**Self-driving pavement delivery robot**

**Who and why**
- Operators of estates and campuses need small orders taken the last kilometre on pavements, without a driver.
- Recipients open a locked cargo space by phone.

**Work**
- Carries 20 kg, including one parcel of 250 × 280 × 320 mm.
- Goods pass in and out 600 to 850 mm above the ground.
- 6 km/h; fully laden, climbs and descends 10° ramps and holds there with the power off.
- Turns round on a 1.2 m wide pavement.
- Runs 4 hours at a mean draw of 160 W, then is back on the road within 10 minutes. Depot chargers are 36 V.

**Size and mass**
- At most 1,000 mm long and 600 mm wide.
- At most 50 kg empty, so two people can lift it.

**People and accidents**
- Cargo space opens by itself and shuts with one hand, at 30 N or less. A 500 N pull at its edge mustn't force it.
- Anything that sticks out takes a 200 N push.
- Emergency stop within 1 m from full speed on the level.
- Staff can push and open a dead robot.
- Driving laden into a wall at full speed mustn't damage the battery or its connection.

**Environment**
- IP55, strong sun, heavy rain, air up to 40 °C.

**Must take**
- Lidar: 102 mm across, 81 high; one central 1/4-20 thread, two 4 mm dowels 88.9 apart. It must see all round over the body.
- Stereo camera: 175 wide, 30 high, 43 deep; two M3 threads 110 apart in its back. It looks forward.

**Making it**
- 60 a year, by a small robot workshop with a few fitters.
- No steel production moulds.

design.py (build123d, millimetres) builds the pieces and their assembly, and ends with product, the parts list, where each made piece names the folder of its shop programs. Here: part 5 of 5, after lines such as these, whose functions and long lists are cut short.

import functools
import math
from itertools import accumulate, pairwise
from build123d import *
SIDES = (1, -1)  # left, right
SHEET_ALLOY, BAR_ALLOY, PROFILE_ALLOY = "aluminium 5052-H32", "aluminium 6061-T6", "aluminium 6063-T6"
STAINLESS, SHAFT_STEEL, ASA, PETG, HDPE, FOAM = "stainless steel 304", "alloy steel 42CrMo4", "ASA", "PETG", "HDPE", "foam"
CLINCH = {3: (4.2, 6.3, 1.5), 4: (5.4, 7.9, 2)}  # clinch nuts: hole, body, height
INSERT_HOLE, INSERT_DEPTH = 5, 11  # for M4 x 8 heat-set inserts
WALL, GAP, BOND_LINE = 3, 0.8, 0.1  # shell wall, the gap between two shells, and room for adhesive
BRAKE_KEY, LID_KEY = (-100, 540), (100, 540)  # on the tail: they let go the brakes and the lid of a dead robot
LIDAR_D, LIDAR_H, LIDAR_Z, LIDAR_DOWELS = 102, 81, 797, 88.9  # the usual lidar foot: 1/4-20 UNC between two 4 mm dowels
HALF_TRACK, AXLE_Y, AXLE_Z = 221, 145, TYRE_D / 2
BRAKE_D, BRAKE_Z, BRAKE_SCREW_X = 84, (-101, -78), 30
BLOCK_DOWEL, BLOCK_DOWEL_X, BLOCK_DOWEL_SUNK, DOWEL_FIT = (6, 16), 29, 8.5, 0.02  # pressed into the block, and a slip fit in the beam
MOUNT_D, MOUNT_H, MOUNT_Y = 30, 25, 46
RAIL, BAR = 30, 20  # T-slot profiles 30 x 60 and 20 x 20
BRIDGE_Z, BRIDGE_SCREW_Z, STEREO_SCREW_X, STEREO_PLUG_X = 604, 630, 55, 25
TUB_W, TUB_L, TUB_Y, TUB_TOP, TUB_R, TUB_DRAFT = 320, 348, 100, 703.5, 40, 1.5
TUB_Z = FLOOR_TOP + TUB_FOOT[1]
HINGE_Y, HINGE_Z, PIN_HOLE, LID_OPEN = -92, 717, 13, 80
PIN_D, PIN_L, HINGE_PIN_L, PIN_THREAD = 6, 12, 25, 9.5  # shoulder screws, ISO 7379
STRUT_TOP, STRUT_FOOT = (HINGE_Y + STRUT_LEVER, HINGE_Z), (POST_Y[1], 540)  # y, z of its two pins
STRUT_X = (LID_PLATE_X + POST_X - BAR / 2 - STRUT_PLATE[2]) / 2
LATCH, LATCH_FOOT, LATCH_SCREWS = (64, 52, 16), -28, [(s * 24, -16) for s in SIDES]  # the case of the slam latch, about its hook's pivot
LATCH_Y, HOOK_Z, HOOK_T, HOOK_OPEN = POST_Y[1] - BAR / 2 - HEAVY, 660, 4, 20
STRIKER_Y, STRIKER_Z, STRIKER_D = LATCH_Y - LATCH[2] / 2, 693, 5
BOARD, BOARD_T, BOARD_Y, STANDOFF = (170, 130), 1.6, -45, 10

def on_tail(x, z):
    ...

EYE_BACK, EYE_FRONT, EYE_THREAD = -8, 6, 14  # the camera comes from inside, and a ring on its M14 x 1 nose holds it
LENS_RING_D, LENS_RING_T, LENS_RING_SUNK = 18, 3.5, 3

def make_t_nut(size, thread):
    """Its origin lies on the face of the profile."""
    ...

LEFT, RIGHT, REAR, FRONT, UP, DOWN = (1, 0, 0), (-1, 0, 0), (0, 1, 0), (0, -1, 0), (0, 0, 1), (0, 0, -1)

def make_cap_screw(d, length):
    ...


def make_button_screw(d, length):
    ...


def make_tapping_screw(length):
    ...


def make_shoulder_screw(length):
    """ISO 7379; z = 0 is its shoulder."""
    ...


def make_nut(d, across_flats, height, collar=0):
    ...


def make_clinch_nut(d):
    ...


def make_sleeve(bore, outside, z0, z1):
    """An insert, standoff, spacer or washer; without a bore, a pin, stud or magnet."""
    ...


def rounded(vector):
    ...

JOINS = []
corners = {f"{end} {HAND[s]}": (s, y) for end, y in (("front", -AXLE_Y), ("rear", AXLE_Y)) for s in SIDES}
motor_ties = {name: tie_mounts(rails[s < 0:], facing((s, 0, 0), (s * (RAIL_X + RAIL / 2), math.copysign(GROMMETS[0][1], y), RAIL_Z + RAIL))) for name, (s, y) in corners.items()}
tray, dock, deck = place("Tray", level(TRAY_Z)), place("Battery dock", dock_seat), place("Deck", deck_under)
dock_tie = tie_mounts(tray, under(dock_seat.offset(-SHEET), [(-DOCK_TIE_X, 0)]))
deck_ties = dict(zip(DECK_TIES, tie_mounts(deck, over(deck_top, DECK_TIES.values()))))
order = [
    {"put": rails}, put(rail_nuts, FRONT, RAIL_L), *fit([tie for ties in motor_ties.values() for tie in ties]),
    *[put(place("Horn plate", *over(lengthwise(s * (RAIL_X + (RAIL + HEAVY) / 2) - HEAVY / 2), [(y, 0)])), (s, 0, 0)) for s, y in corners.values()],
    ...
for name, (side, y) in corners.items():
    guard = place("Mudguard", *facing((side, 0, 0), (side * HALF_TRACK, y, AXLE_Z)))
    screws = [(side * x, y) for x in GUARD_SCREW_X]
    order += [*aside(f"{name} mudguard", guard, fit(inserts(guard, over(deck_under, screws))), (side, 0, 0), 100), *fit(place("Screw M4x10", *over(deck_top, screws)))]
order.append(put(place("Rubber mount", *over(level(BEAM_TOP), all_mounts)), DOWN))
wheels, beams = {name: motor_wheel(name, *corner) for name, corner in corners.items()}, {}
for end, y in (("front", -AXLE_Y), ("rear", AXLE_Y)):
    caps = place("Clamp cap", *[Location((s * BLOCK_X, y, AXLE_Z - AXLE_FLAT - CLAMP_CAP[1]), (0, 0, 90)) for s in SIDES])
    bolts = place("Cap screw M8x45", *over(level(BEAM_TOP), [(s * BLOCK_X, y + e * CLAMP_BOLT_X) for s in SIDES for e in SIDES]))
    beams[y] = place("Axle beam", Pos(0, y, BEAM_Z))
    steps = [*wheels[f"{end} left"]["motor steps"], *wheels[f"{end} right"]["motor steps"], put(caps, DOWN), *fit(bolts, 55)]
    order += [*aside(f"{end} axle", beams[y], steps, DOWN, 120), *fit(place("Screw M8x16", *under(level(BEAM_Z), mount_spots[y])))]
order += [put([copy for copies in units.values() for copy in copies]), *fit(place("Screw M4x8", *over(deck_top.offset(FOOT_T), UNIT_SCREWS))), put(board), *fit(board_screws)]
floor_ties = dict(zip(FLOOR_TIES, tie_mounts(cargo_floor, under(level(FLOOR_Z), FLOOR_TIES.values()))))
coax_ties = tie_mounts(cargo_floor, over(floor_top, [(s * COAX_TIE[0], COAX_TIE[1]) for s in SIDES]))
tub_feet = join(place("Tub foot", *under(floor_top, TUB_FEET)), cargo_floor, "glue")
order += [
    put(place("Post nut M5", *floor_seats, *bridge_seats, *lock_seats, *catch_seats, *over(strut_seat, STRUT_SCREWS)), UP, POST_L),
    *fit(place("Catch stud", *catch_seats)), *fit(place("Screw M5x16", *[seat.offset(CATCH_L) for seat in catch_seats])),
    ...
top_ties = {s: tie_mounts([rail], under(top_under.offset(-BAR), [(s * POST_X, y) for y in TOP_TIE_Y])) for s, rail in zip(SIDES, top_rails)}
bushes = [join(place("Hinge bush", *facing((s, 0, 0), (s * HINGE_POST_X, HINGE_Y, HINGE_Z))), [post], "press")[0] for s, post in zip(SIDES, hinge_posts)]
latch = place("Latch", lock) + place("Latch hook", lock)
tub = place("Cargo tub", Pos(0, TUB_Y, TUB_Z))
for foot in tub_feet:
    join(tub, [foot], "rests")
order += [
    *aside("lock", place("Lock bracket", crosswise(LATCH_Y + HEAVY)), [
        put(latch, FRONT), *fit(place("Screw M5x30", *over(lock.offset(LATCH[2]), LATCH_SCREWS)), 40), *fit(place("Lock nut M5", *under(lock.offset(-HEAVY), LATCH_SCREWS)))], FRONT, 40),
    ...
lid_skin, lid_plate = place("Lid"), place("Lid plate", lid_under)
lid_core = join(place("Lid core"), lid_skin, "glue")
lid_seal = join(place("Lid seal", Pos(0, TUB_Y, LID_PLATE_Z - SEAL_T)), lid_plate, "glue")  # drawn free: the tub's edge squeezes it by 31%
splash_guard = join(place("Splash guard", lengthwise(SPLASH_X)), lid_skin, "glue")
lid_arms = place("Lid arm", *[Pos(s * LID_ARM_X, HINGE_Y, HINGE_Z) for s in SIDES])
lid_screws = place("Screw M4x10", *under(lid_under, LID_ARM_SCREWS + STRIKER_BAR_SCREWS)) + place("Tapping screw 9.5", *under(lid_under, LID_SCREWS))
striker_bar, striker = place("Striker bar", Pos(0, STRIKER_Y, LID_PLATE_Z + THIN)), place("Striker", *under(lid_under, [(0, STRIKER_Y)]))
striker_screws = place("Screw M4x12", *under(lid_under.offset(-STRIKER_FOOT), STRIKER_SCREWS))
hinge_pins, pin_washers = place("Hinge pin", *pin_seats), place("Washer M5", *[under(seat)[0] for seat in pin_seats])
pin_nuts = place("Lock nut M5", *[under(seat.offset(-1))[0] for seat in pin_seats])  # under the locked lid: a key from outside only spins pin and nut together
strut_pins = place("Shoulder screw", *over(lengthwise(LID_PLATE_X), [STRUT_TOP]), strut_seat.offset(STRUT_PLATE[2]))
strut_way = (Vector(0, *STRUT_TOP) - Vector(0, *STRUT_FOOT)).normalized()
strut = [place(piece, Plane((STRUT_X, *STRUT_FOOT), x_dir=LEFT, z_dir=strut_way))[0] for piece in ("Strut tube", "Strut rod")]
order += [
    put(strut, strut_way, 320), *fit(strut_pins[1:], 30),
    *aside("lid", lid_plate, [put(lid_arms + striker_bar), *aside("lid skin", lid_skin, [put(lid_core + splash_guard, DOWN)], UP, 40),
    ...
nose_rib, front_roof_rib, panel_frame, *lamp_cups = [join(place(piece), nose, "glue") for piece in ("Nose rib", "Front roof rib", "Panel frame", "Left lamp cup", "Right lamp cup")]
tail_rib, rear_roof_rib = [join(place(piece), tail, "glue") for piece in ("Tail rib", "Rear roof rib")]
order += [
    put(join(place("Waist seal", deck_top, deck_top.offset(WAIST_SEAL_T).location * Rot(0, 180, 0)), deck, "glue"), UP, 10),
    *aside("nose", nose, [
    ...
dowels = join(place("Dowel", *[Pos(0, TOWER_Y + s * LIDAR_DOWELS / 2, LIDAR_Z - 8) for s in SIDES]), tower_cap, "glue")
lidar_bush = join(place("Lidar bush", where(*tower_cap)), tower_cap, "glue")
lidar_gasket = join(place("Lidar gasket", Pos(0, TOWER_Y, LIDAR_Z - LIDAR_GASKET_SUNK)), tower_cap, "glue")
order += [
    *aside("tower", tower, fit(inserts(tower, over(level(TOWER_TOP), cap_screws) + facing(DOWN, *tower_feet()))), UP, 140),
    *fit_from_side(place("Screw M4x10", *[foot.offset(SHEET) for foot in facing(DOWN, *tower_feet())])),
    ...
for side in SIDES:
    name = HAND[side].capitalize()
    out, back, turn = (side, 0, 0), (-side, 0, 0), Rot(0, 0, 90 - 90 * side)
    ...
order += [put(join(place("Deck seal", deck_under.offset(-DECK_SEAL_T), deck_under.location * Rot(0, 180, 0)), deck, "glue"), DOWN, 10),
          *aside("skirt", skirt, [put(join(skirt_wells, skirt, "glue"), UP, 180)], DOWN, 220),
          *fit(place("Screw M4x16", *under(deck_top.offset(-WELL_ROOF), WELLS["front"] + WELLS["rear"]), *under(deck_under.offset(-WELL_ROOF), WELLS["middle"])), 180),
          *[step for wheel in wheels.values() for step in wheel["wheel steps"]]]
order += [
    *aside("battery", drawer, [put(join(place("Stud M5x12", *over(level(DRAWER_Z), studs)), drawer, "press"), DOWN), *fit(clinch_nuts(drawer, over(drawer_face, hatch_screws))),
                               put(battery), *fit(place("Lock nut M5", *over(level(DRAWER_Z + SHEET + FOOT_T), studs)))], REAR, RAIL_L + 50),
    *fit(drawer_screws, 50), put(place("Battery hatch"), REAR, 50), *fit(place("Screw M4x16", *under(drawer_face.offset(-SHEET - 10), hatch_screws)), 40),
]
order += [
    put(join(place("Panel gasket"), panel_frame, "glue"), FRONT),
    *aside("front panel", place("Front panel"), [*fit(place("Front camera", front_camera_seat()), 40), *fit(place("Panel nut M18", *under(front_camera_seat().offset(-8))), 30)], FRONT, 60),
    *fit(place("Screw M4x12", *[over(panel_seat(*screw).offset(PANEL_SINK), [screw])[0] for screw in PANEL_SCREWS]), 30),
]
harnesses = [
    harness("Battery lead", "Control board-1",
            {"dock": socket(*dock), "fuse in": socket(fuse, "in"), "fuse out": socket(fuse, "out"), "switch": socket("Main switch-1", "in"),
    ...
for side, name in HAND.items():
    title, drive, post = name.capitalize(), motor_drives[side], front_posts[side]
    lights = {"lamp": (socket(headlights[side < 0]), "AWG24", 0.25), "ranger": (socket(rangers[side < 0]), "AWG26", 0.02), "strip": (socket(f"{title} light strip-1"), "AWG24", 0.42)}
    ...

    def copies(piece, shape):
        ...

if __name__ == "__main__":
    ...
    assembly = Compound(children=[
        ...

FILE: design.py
        *copies("Post nut M5", make_t_nut(BAR, 5)),  # Post nut M5
        *copies("Panel nut M10", make_nut(10, 14, 3)),  # Panel nut M10
        *copies("Panel nut M18", make_nut(18, 22, 4)),  # Panel nut M18
        *copies("Panel nut M22", make_nut(22, 27, 4)),  # Panel nut M22
        *copies("Shoulder screw", make_shoulder_screw(PIN_L)),  # Shoulder screw

        *copies("Hinge pin", make_shoulder_screw(HINGE_PIN_L)),  # Hinge pin
        *copies("Lidar screw", make_cap_screw(6.35, 22.2)),  # Lidar screw
        *copies("Cap screw M3x10", make_cap_screw(3, 10)),  # Cap screw M3x10
        *copies("Cap screw M5x10", make_cap_screw(5, 10)),  # Cap screw M5x10
        *copies("Cap screw M8x45", make_cap_screw(8, 45)),  # Cap screw M8x45
        *copies("Screw M3x8", make_button_screw(3, 8)),  # Screw M3x8
        *copies("Screw M4x8", make_button_screw(4, 8)),  # Screw M4x8
        *copies("Screw M4x10", make_button_screw(4, 10)),  # Screw M4x10
        *copies("Screw M4x12", make_button_screw(4, 12)),  # Screw M4x12
        *copies("Screw M4x16", make_button_screw(4, 16)),  # Screw M4x16
        *copies("Screw M4x20", make_button_screw(4, 20)),  # Screw M4x20
        *copies("Screw M5x8", make_button_screw(5, 8)),  # Screw M5x8
        *copies("Screw M5x10", make_button_screw(5, 10)),  # Screw M5x10
        *copies("Screw M5x12", make_button_screw(5, 12)),  # Screw M5x12
        *copies("Screw M5x16", make_button_screw(5, 16)),  # Screw M5x16
        *copies("Screw M5x30", make_button_screw(5, 30)),  # Screw M5x30
        *copies("Screw M5x40", make_button_screw(5, 40)),  # Screw M5x40
        *copies("Screw M8x12", make_button_screw(8, 12)),  # Screw M8x12
        *copies("Screw M8x16", make_button_screw(8, 16)),  # Screw M8x16
        *copies("Screw M8x25", make_button_screw(8, 25)),  # Screw M8x25
        *copies("Tapping screw 9.5", make_tapping_screw(9.5)),  # Tapping screw 9.5
        *copies("Tapping screw 13", make_tapping_screw(13)),  # Tapping screw 13
        *copies("Tapping screw 38", make_tapping_screw(38)),  # Tapping screw 38
        *copies("Washer M5", make_sleeve(5.3, 10, 0, 1)),  # Washer M5
        *copies("Lock nut M5", make_nut(5, 8, 4.7, 1.5)),  # Lock nut M5
        *copies("Clinch nut M4", make_clinch_nut(4)),  # Clinch nut M4
        *copies("Insert M4", make_sleeve(4, INSERT_HOLE, -8, 0)),  # Insert M4
        *copies("Standoff", make_sleeve(3, CLINCH[3][0], 0, STANDOFF)),  # Standoff
        *copies("Stud M5x12", make_sleeve(0, 5, 0, 12)),  # Stud M5x12
        *copies("Dowel", make_sleeve(0, 4, 0, 12)),  # Dowel
        *copies("Block dowel", make_sleeve(0, BLOCK_DOWEL[0], 0, BLOCK_DOWEL[1])),  # Block dowel
    ])

    def made(piece, material, finish):
        return {piece: {"folder": piece.lower().replace(" ", "_"), "material": material, "finish": finish}}

    def bought(piece, name, material, finish, grams, *threads):
        return {piece: {"bought": name, "material": material, "finish": finish, "grams": grams, "threads": list(threads)}}

    def thread(male, d, pitch, z0, z1, at=(0, 0)):
        return {"male": male, "d": d, "pitch": pitch, "from": [*at, z0], "to": [*at, z1]}

    WHITE, LIGHT_GREY, GREY, BLACK = "#f1f1f5 paint", "#b3bbc7 paint", "#959daa paint", "black plastic"
    A2 = {"material": STAINLESS, "finish": "stainless steel"}
    STATOR_NAME = "frameless outer-rotor BLDC motor stator 110 x 28, 27 slots, wound for 36 V 7 A 180 W, 7 N m"
    BRAKE_NAME = "enclosed spring-applied holding brake 84 x 23, 5 N m, 12 V 5 W, IP66"
    LIDAR_NAME = "16-beam 3D lidar 102 x 81, Ethernet, 12 V 10 W, IP67"
    STRUT_NAME = "gas strut 6/15, 60 N, 200 stroke, 516 between its eyes, damped in any position"
    LATCH_NAME = "electric slam latch with spring hook, release motor, status switch and cable override, holds 1500 N, 12 V 5 W, IP65"
    LAP_SEAL_NAME = "self-adhesive foam weatherseal tape 9 x 4 with a polyethylene skin"
    TOP_SPEED = 6e6 / 3600  # mm a second

    product = {
        "name": "TARS pavement delivery robot",
        "yearly": 60,
        "pieces": {
            **made("Nose", ASA, LIGHT_GREY),
            **made("Tail", ASA, LIGHT_GREY),
            **made("Lid", ASA, LIGHT_GREY),
            **made("Front panel", ASA, LIGHT_GREY),
            **made("Camera bezel", ASA, LIGHT_GREY),
            **made("Left flank", ASA, WHITE),
            **made("Right flank", ASA, WHITE),
            **made("Side bezel", ASA, WHITE),
            **made("Left corner bezel", ASA, WHITE),
            **made("Right corner bezel", ASA, WHITE),
            **made("Ranger bezel", ASA, LIGHT_GREY),
            **made("Left waist", ASA, GREY),
            **made("Right waist", ASA, GREY),
            **made("Skirt", ASA, GREY),
            **made("Battery hatch", ASA, GREY),
            **made("Tower", ASA, GREY),
            **made("Tower cap", ASA, GREY),
            **made("Lidar bush", BAR_ALLOY, "aluminium"),
            **made("Lidar gasket", FOAM, "black rubber"),
            **made("Front left well", ASA, "grey plastic"),
            **made("Front right well", ASA, "grey plastic"),
            **made("Rear left well", ASA, "grey plastic"),
            **made("Rear right well", ASA, "grey plastic"),
            **made("Middle well", ASA, "grey plastic"),
            **made("Left lamp cup", ASA, "grey plastic"),
            **made("Right lamp cup", ASA, "grey plastic"),
            **made("Splice", ASA, "grey plastic"),
            **made("Panel frame", ASA, BLACK),
            **made("Nose rib", ASA, BLACK),
            **made("Tail rib", ASA, BLACK),
            **made("Front roof rib", ASA, BLACK),
            **made("Rear roof rib", ASA, BLACK),
            **made("Peg lug", ASA, BLACK),
            **made("Screw lug", ASA, BLACK),
            **made("Waist flange", ASA, BLACK),
            **made("Draw tab", ASA, BLACK),
            **made("Draw boss", ASA, BLACK),
            **made("Catch", ASA, BLACK),
            **made("Catch stud", BAR_ALLOY, "aluminium"),
            **made("Stop pad", ASA, BLACK),
            **made("Key plate", STAINLESS, "stainless steel"),
            **made("Left flank rib", ASA, BLACK),
            **made("Right flank rib", ASA, BLACK),
            **made("Fan duct", ASA, BLACK),
            **made("Fan hood", ASA, BLACK),
            **made("Vent screen", STAINLESS, "black paint"),
            **made("Air hood", ASA, BLACK),
            **made("Sound duct", ASA, BLACK),
            **made("Mudguard", ASA, BLACK),
            **made("Lid core", PETG, BLACK),
            **made("Rim", BAR_ALLOY, "aluminium"),
            **made("Wheel barrel", BAR_ALLOY, "black anodised aluminium"),
            **made("Hub cap", SHEET_ALLOY, "aluminium"),
            **made("Drum", BAR_ALLOY, "black anodised aluminium"),
            **made("Motor cover", BAR_ALLOY, "black anodised aluminium"),
            **made("Axle", SHAFT_STEEL, "zinc steel"),
            **made("Stator hub", BAR_ALLOY, "aluminium"),
            **made("Axle block", BAR_ALLOY, "aluminium"),
            **made("Clamp cap", STAINLESS, "stainless steel"),
            **made("Rail", PROFILE_ALLOY, "aluminium"),
            **made("Cross member", PROFILE_ALLOY, "aluminium"),
            **made("Post", PROFILE_ALLOY, "aluminium"),
            **made("Top rail", PROFILE_ALLOY, "aluminium"),
            **made("Axle beam", BAR_ALLOY, "aluminium"),
            **made("Horn plate", BAR_ALLOY, "aluminium"),
            **made("Bumper", BAR_ALLOY, "aluminium"),
            **made("Bumper lip", BAR_ALLOY, "aluminium"),
            **made("Strut plate", STAINLESS, "stainless steel"),
            **made("Lock bracket", BAR_ALLOY, "aluminium"),
            **made("Gutter", FOAM, "black rubber"),
            **made("Tub collar", FOAM, "black rubber"),
            **made("Board gasket", FOAM, "black rubber"),
            **made("Floor kerb", FOAM, "black rubber"),
            **made("Splash guard", FOAM, "black rubber"),
            **made("Deck seal", FOAM, "black rubber"),
            **made("Waist seal", FOAM, "black rubber"),
            **made("Tray", SHEET_ALLOY, "aluminium"),
            **made("Battery drawer", SHEET_ALLOY, "aluminium"),
            **made("Deck", SHEET_ALLOY, "aluminium"),
            **made("Cargo floor", SHEET_ALLOY, "aluminium"),
            **made("Board cover", SHEET_ALLOY, "aluminium"),
            **made("Top frame", SHEET_ALLOY, "aluminium"),
            **made("Sensor bridge", SHEET_ALLOY, "aluminium"),
            **made("Lid plate", SHEET_ALLOY, "aluminium"),
            **made("Cargo tub", HDPE, "#d9dce0 plastic"),
            **made("Lid seal", FOAM, "black rubber"),
            **made("Battery pad", FOAM, "black rubber"),
            **made("Lid arm", BAR_ALLOY, "aluminium"),
            **made("Hinge post", BAR_ALLOY, "aluminium"),
            **made("Striker bar", BAR_ALLOY, "aluminium"),
            **made("Control board", "FR4", "green plastic"),
            **bought("Tyre", "honeycomb solid tyre 200 x 58 for a 5.5 inch hub motor rim", "rubber NR", "black rubber", 620),
            **bought("Stator", STATOR_NAME, "steel", "steel", 790),
            **bought("Winding", STATOR_NAME, "copper", "copper", 360),
            **bought("Magnet ring", "frameless outer-rotor BLDC motor rotor 124 x 28, 30 magnets in a steel ring", "steel", "steel", 480),
            **bought("Encoder", "magnetic encoder head, 4096 counts a turn, with three Hall outputs, 5 V 0.2 W", "FR4", "green plastic", 6),
            **bought("Key", "parallel key DIN 6885 A 6 x 6 x 20", "steel", "steel", 5),
            **bought("Encoder ring", "encoder pole ring 46 x 60 x 2.5", "ferrite", BLACK, 11),
            **bought("Brake", BRAKE_NAME, "steel", "black paint", 560, *[thread(False, 5, 0.8, BRAKE_Z[0], BRAKE_Z[0] + 11, (s * BRAKE_SCREW_X, 0)) for s in SIDES]),
            **bought("Brake disc", BRAKE_NAME, "phenolic laminate", "brown plastic", 25),
            "Bearing 6002 inner": {"bought": "BEARING 6002"},
            "Bearing 6002 outer": {"bought": "BEARING 6002"},
            "Bearing 6004 inner": {"bought": "BEARING 6004"},
            "Bearing 6004 outer": {"bought": "BEARING 6004"},
            **bought("Shaft seal", "radial lip seal 20 x 30 x 5", "rubber NBR", "black rubber", 4),
            "Cover O ring": {"bought": "ORING 120x1.5"},
            "Brake O ring": {"bought": "ORING 20x2"},
            **bought("V ring", "V-ring axial lip seal VA-50", "rubber NBR", "black rubber", 4),
            **bought("Rubber mount", "rubber anti-vibration mount 30 x 25, M8 socket and M8 stud cut to 8, 70 Shore A", "rubber NR", "black rubber", 38, thread(False, 8, 1.25, 0, 10), thread(True, 8, 1.25, MOUNT_H, MOUNT_H + 8)),
            **bought("Strut tube", STRUT_NAME, "steel", "black paint", 105),
            **bought("Strut rod", STRUT_NAME, "steel", "chrome", 65),
            **bought("Hinge bush", "flanged polymer plain bearing 6 x 8 x 10", "acetal (POM)", "dark grey plastic", 1),
            **bought("Latch", LATCH_NAME, "zinc", "black paint", 190),
            **bought("Latch hook", LATCH_NAME, STAINLESS, "stainless steel", 20),
            **bought("Striker", "wire loop striker, 5 mm, on a two-hole plate", STAINLESS, "stainless steel", 17),
            **bought("Lidar", LIDAR_NAME, "aluminium", "#0d1a20 paint", 760, thread(False, 6.35, 1.27, 0, 9)),
            **bought("Lidar top", LIDAR_NAME, "aluminium", "#b9b2a8 paint", 140),
            **bought("Stereo camera", "stereo depth camera 175 x 30 x 43, 120 baseline, USB-C, 5 V 2 W, IP66", "aluminium", "black paint", 230, *[thread(False, 3, 0.5, 0, 7, (s * STEREO_SCREW_X, 0)) for s in SIDES]),
            **bought("Front camera", "wide-angle USB camera, M18 barrel, 5 V 1 W, IP67", "aluminium", "black paint", 30, thread(True, 18, 1, 0, -30)),
            **bought("Side camera", "fisheye USB camera, M14 nose, USB-C socket, 5 V 1 W, IP67", "aluminium", "black paint", 22, thread(True, EYE_THREAD, 1, 0, 14.5)),
            **bought("Lens ring", "threaded lens retaining ring M14 x 1", "aluminium", "black paint", 1, thread(False, EYE_THREAD, 1, 0, LENS_RING_T)),
            **bought("Ranger", "ultrasonic range sensor, M18 barrel, 5 V 0.1 W, IP67", "PA6", BLACK, 18, thread(True, 18, 1, 0, -24)),
            **bought("Headlight", "round LED lamp 52 mm on a hollow M10 stud, 12 V 3 W, IP67", "PC", "white plastic", 55, thread(True, 10, 1, 0, -16)),
            **bought("Left light strip", "flexible PVC-jacketed LED strip 19 x 4, green, cut to 640, with rear socket, 12 V 5 W, IP67", "PVC", "#e9f5ee plastic", 70),
            **bought("Right light strip", "flexible PVC-jacketed LED strip 19 x 4, green, cut to 640, with rear socket, 12 V 5 W, IP67", "PVC", "#e9f5ee plastic", 70),
            **bought("Left strip tape", "double-sided acrylic foam tape 16 x 1, cut to 630", FOAM, "grey plastic", 7),
            **bought("Right strip tape", "double-sided acrylic foam tape 16 x 1, cut to 630", FOAM, "grey plastic", 7),
            **bought("Puck aerial", "LTE and GNSS puck antenna 79 x 14 on an M18 stud with two SMA jacks, IP67", ASA, BLACK, 110, thread(True, 18, 1, 0, -14)),
            **bought("Stop button", "latching emergency stop switch, 40 mushroom, 22 mm, two NC contacts 24 V 5 A, IP65", "PA6", "#c8141e plastic", 45, thread(True, 22, 1, 0, -16)),
            **bought("Main switch", "key-operated battery isolator switch, two-hole flange, two M6 studs, 48 V 50 A, IP65", "PA6", BLACK, 130),
            **bought("Charge socket", "two-pole panel charge socket with cap, 22 mm, 48 V 10 A, IP67", "PA6", BLACK, 25, thread(True, 22, 1, 0, -22)),
            **bought("Brake key switch", "spring-return key switch, 22 mm double-D, one NC and two NO contacts 24 V 5 A, IP65", "PA6", BLACK, 55, thread(True, 22, 1, 0, -34)),
            **bought("Lid key lock", "key lock that pulls a release cable, 22 mm double-D, IP65", "zinc", "black paint", 70, thread(True, 22, 1, 0, -34)),
            **bought("Fan", "fan 60 x 60 x 15 with socket, 12 V 2 W, IP55", "PA6", BLACK, 40),
            **bought("Battery", "lithium-ion battery pack 36 V 20 Ah 720 Wh, with 40 A BMS protection, thermistor, 50 A output fuse, 7.5 A charge fuse and blind-mate plug, IP67", "PC-ABS V0", "#22364f plastic", 4700),
            **bought("Battery dock", "blind-mate drawer socket with floating contacts, two of 48 V 50 A and two of 10 A, IP67 when mated", "PA6", BLACK, 90),
            **bought("Backup battery", "lithium iron phosphate backup battery 12 V 1.5 Ah, with 0.3 A charger, BMS protection, thermistor and 3 A fuse", "PC-ABS V0", "#22364f plastic", 220),
            **bought("Computer", "fanless GPU computer with RS-232 port, 12 V 30 W", "aluminium", "dark grey paint", 1200),
            **bought("Motor drive", "two-channel BLDC servo driver, CAN, safe torque off input, 24 to 48 V, 15 A a channel and 30 A peak", "aluminium", "black paint", 400),
            **bought("Converter", "DC-DC converter 36 V to 12 V 15 A", "aluminium", "aluminium", 290),
            **bought("Contactor", "sealed DC contactor 48 V 50 A, coil 12 V 4 W", "PA6", BLACK, 130),
            **bought("Main fuse", "MIDI fuse holder with fuse 58 V 40 A", "PA6", "#b3261e plastic", 40),
            **bought("Drive fuses", "three-way fuse block with fuses 58 V 20 A, 20 A and 5 A", "PA6", "#b3261e plastic", 85),
            **bought("Converter fuse", "bolt-down fuse holder with fuse 58 V 10 A", "PA6", "#b3261e plastic", 40),
            **bought("Minus bar", "three-stud bus bar M5, 48 V 100 A", "PA6", BLACK, 55),
            **bought("Speaker", "waterproof USB loudspeaker 60 mm, 5 V 2 W", "PA6", BLACK, 70),
            **bought("Router", "4G router with GNSS receiver, 12 V 5 W", "aluminium", "#3a4656 paint", 140),
            **bought("Inertial unit", "nine-axis inertial sensor, USB, 5 V 0.3 W", "aluminium", "orange paint", 30),
            **bought("Panel gasket", "self-adhesive EPDM foam sealing tape 6 x 2", FOAM, "black rubber", 3),
            **bought("Left nose seal", f"{LAP_SEAL_NAME}, cut to 630", FOAM, "black rubber", 8),
            **bought("Right nose seal", f"{LAP_SEAL_NAME}, cut to 630", FOAM, "black rubber", 8),
            **bought("Left tail seal", f"{LAP_SEAL_NAME}, cut to 510", FOAM, "black rubber", 6),
            **bought("Right tail seal", f"{LAP_SEAL_NAME}, cut to 510", FOAM, "black rubber", 6),
            **bought("Camera seal", "self-adhesive EPDM foam sealing tape 10 x 2", FOAM, "black rubber", 1),
            **bought("Air filter", "open-cell air filter foam 72 x 30 x 8, 30 ppi", FOAM, "black rubber", 1),
            **bought("Fan filter", "open-cell air filter foam 43 x 70 x 5, 30 ppi", FOAM, "black rubber", 1),
            **bought("Drain", "bulkhead drain fitting M10 x 1 with sealing lip and 9 mm hose tail", "PA6", BLACK, 2, thread(True, 10, 1, 0, -9)),
            **bought("Drain hose", "EPDM hose 9 x 12, cut to 464", "rubber EPDM", "black rubber", 27),
            **bought("Floor hose", "EPDM hose 9 x 12, cut to 106", "rubber EPDM", "black rubber", 6),
            **bought("Hose clip", "stepless ear clamp for a 12 mm hose", STAINLESS, "stainless steel", 1),
            **bought("Lead bush 9", "nylon cable bushing for a 9 mm hole", "PA6", BLACK, 0.2),
            **bought("Lead bush 11", "nylon cable bushing for an 11 mm hole", "PA6", BLACK, 0.2),
            **bought("Grommet", "rubber cable grommet, 22 hole, 16 bore", "rubber EPDM", "black rubber", 3),
            **bought("Roof grommet", "rubber cable grommet, 25 hole, 19 bore", "rubber EPDM", "black rubber", 3),
            **bought("Blind grommet", "rubber blanking grommet, 64 hole", "rubber EPDM", "black rubber", 12),
            **bought("Buffer", "rubber buffer 15 x 25 with M4 stud", "rubber NR", "black rubber", 7, thread(True, 4, 0.7, 0, -8)),
            "Tub foot": {"bought": "FOOT 20x6"},
            **bought("Tie mount", "self-adhesive cable tie mount 19 x 19", "PA6", BLACK, 1),
            **bought("Rail nut M8", "T-slot nut, slot 8, M8", STAINLESS, "stainless steel", 6, thread(False, 8, 1.25, -0.6, -8)),
            **bought("Rail nut M5", "T-slot nut, slot 8, M5", STAINLESS, "stainless steel", 7, thread(False, 5, 0.8, -0.6, -8)),
            **bought("Post nut M5", "T-slot nut, slot 6, M5", STAINLESS, "stainless steel", 2, thread(False, 5, 0.8, -0.6, -5.3)),
            **bought("Panel nut M10", "panel nut M10 x 1", STAINLESS, "stainless steel", 3, thread(False, 10, 1, 0, 3)),
            **bought("Panel nut M18", "panel nut M18 x 1", STAINLESS, "stainless steel", 6, thread(False, 18, 1, 0, 4)),
            **bought("Panel nut M22", "panel nut M22 x 1", STAINLESS, "stainless steel", 7, thread(False, 22, 1, 0, 4)),
            **bought("Shoulder screw", "socket shoulder screw ISO 7379, 6 x 12, thread M5", STAINLESS, "stainless steel", 6, thread(True, 5, 0.8, 0, -PIN_THREAD)),
            **bought("Hinge pin", "socket shoulder screw ISO 7379, 6 x 25, thread M5", STAINLESS, "stainless steel", 9, thread(True, 5, 0.8, 0, -PIN_THREAD)),
            **bought("Lidar screw", "socket cap screw 1/4-20 UNC x 7/8", STAINLESS, "stainless steel", 8, thread(True, 6.35, 1.27, 0, -22.2)),
            "Cap screw M3x10": {"bought": "ISO4762 M3x10", **A2},
            "Cap screw M5x10": {"bought": "ISO4762 M5x10", **A2},
            "Cap screw M8x45": {"bought": "ISO4762 M8x45", **A2},
            "Screw M3x8": {"bought": "ISO7380 M3x8", **A2},
            "Screw M4x8": {"bought": "ISO7380 M4x8", **A2},
            "Screw M4x10": {"bought": "ISO7380 M4x10", **A2},
            "Screw M4x12": {"bought": "ISO7380 M4x12", **A2},
            "Screw M4x16": {"bought": "ISO7380 M4x16", **A2},
            "Screw M4x20": {"bought": "ISO7380 M4x20", **A2},
            "Screw M5x8": {"bought": "ISO7380 M5x8", **A2},
            "Screw M5x10": {"bought": "ISO7380 M5x10", **A2},
            "Screw M5x12": {"bought": "ISO7380 M5x12", **A2},
            "Screw M5x16": {"bought": "ISO7380 M5x16", **A2},
            "Screw M5x30": {"bought": "ISO7380 M5x30", **A2},
            "Screw M5x40": {"bought": "ISO7380 M5x40", **A2},
            "Screw M8x12": {"bought": "ISO7380 M8x12", **A2},
            "Screw M8x16": {"bought": "ISO7380 M8x16", **A2},
            "Screw M8x25": {"bought": "ISO7380 M8x25", **A2},
            "Tapping screw 9.5": {"bought": "TAPPING 3.5x9.5", **A2},
            "Tapping screw 13": {"bought": "TAPPING 3.5x13", **A2},
            "Tapping screw 38": {"bought": "TAPPING 3.5x38", **A2},
            "Washer M5": {"bought": "ISO7089 M5", **A2},
            "Lock nut M5": {"bought": "ISO7040 M5", **A2},
            "Clinch nut M4": {"bought": "CLINCH M4", **A2},
            "Insert M4": {"bought": "INSERT M4x8"},
            "Standoff": {"bought": "STANDOFF M3x10"},
            "Stud M5x12": {"bought": "STUD M5x12", **A2},
            "Dowel": {"bought": "ISO2338 4x12", **A2},
            "Block dowel": {"bought": "ISO2338 6x16", **A2},
        },
        "bodies": {
            "frame": deck,
            **{f"{name} wheel": wheel["turning"] for name, wheel in wheels.items()},
            "lid": [*lid_skin, *lid_seal, *splash_guard, *lid_core, *lid_plate, *lid_arms, *lid_screws, *striker_bar, *striker, *striker_screws, *hinge_pins, *pin_washers, *pin_nuts, strut_pins[0]],
            "strut tube": strut[:1],
            "strut rod": strut[1:],
            "hook": latch[1:],
        },
        "joins": JOINS,  # every machine screw also has a locking and sealing patch on its thread
        "joints": [
            *[{"name": f"{name} wheel", "type": "hinge", "on": "frame", "moves": f"{name} wheel", "at": [s * HALF_TRACK, y, AXLE_Z], "axis": LEFT} for name, (s, y) in corners.items()],
            {"name": "lock", "type": "hinge", "on": "frame", "moves": "hook", "at": [0, STRIKER_Y, HOOK_Z], "axis": REAR, "range": [0, HOOK_OPEN]},
            {"name": "lid", "type": "hinge", "on": "frame", "moves": "lid", "at": [0, HINGE_Y, HINGE_Z], "axis": LEFT, "range": [0, LID_OPEN], "after": {"lock": HOOK_OPEN}, "holds_by": strut},
            {"name": "strut swing", "type": "hinge", "on": "frame", "moves": "strut tube", "at": [STRUT_X, *STRUT_FOOT], "axis": LEFT},
            {"name": "strut stroke", "type": "slide", "on": "strut tube", "moves": "strut rod", "at": [STRUT_X, *STRUT_FOOT], "axis": list(strut_way)},
        ],
        "loops": [{"between": ["strut rod", "lid"], "at": [STRUT_X, *STRUT_TOP], "axis": LEFT}],
        # The strut holds the lid open; shut, the latch holds it on its seal.
        "stops": [{"joint": "lid", "at": 0, "between": lid_seal + tub}, {"joint": "lid", "at": LID_OPEN, "between": strut}],
        # Laden, a slope of 10 degrees asks 3.6 N m of each wheel, speeding up there at 0.3 m/s2 another 0.6, and a turn on the spot 9.
        # The controller holds the four wheels' summed thrust to 170 N, against the 280 at which the laden robot would rear; in a turn on the spot the two sides cancel.
        # The brakes hold 200 N: three times the pull of a 1 in 12 ramp, and 1.5 times that of 10 degrees.
        "drives": [
            *[{"joint": f"{name} wheel", "by": wheel["Stator"] + wheel["Magnet ring"], "rated": 7, "peak": 18, "speed": round(math.degrees(TOP_SPEED / AXLE_Z)), "brake": True}
              for name, wheel in wheels.items()],
            {"joint": "lock", "by": latch, "rated": 0.5, "peak": 1.5, "speed": 120},
        ],
        "tools": [{"on": tub[0], "at": [0, TUB_Y, TUB_Z + WALL], "payload_kg": 20}],
        "rolls": {"along": FRONT, "wheels": [[f"{name} wheel", *wheel["Tyre"]] for name, wheel in wheels.items()]},
        "carries": [{"on": tub, "newtons": 200}],
        "cables": [{"d": 5, "finish": "black rubber", "through": [  # the key's pull on the latch
            ["frame", rounded(on_tail(*LID_KEY).offset(-34).origin), FRONT], ["frame", [LID_KEY[0] + 10, STRIKER_Y, HOOK_Z - 60], UP], ["frame", [LATCH[0] / 2 + 8, STRIKER_Y, HOOK_Z], RIGHT]]}],
        "harnesses": harnesses,
        "order": order,
        "show": [
            {"light": True, "seconds": 0.3},
            {"move": {"roll": 700}, "seconds": 2},
            {"move": {"lock": HOOK_OPEN}, "seconds": 0.4},
            {"move": {"lid": LID_OPEN}, "seconds": 1.3},
            {"move": {"lid": 0}, "seconds": 1.1},
            {"move": {"lock": 0}, "seconds": 0.3},
            {"move": {"roll": 0}, "seconds": 1.5},
        ],
        # 160 W is the mean draw.
        "spec": {"size": [860, 510, LIDAR_Z + LIDAR_H], "grams": 50000, "volts": 36, "watts": 160, "ip": 55, "run_hours": 4},
    }
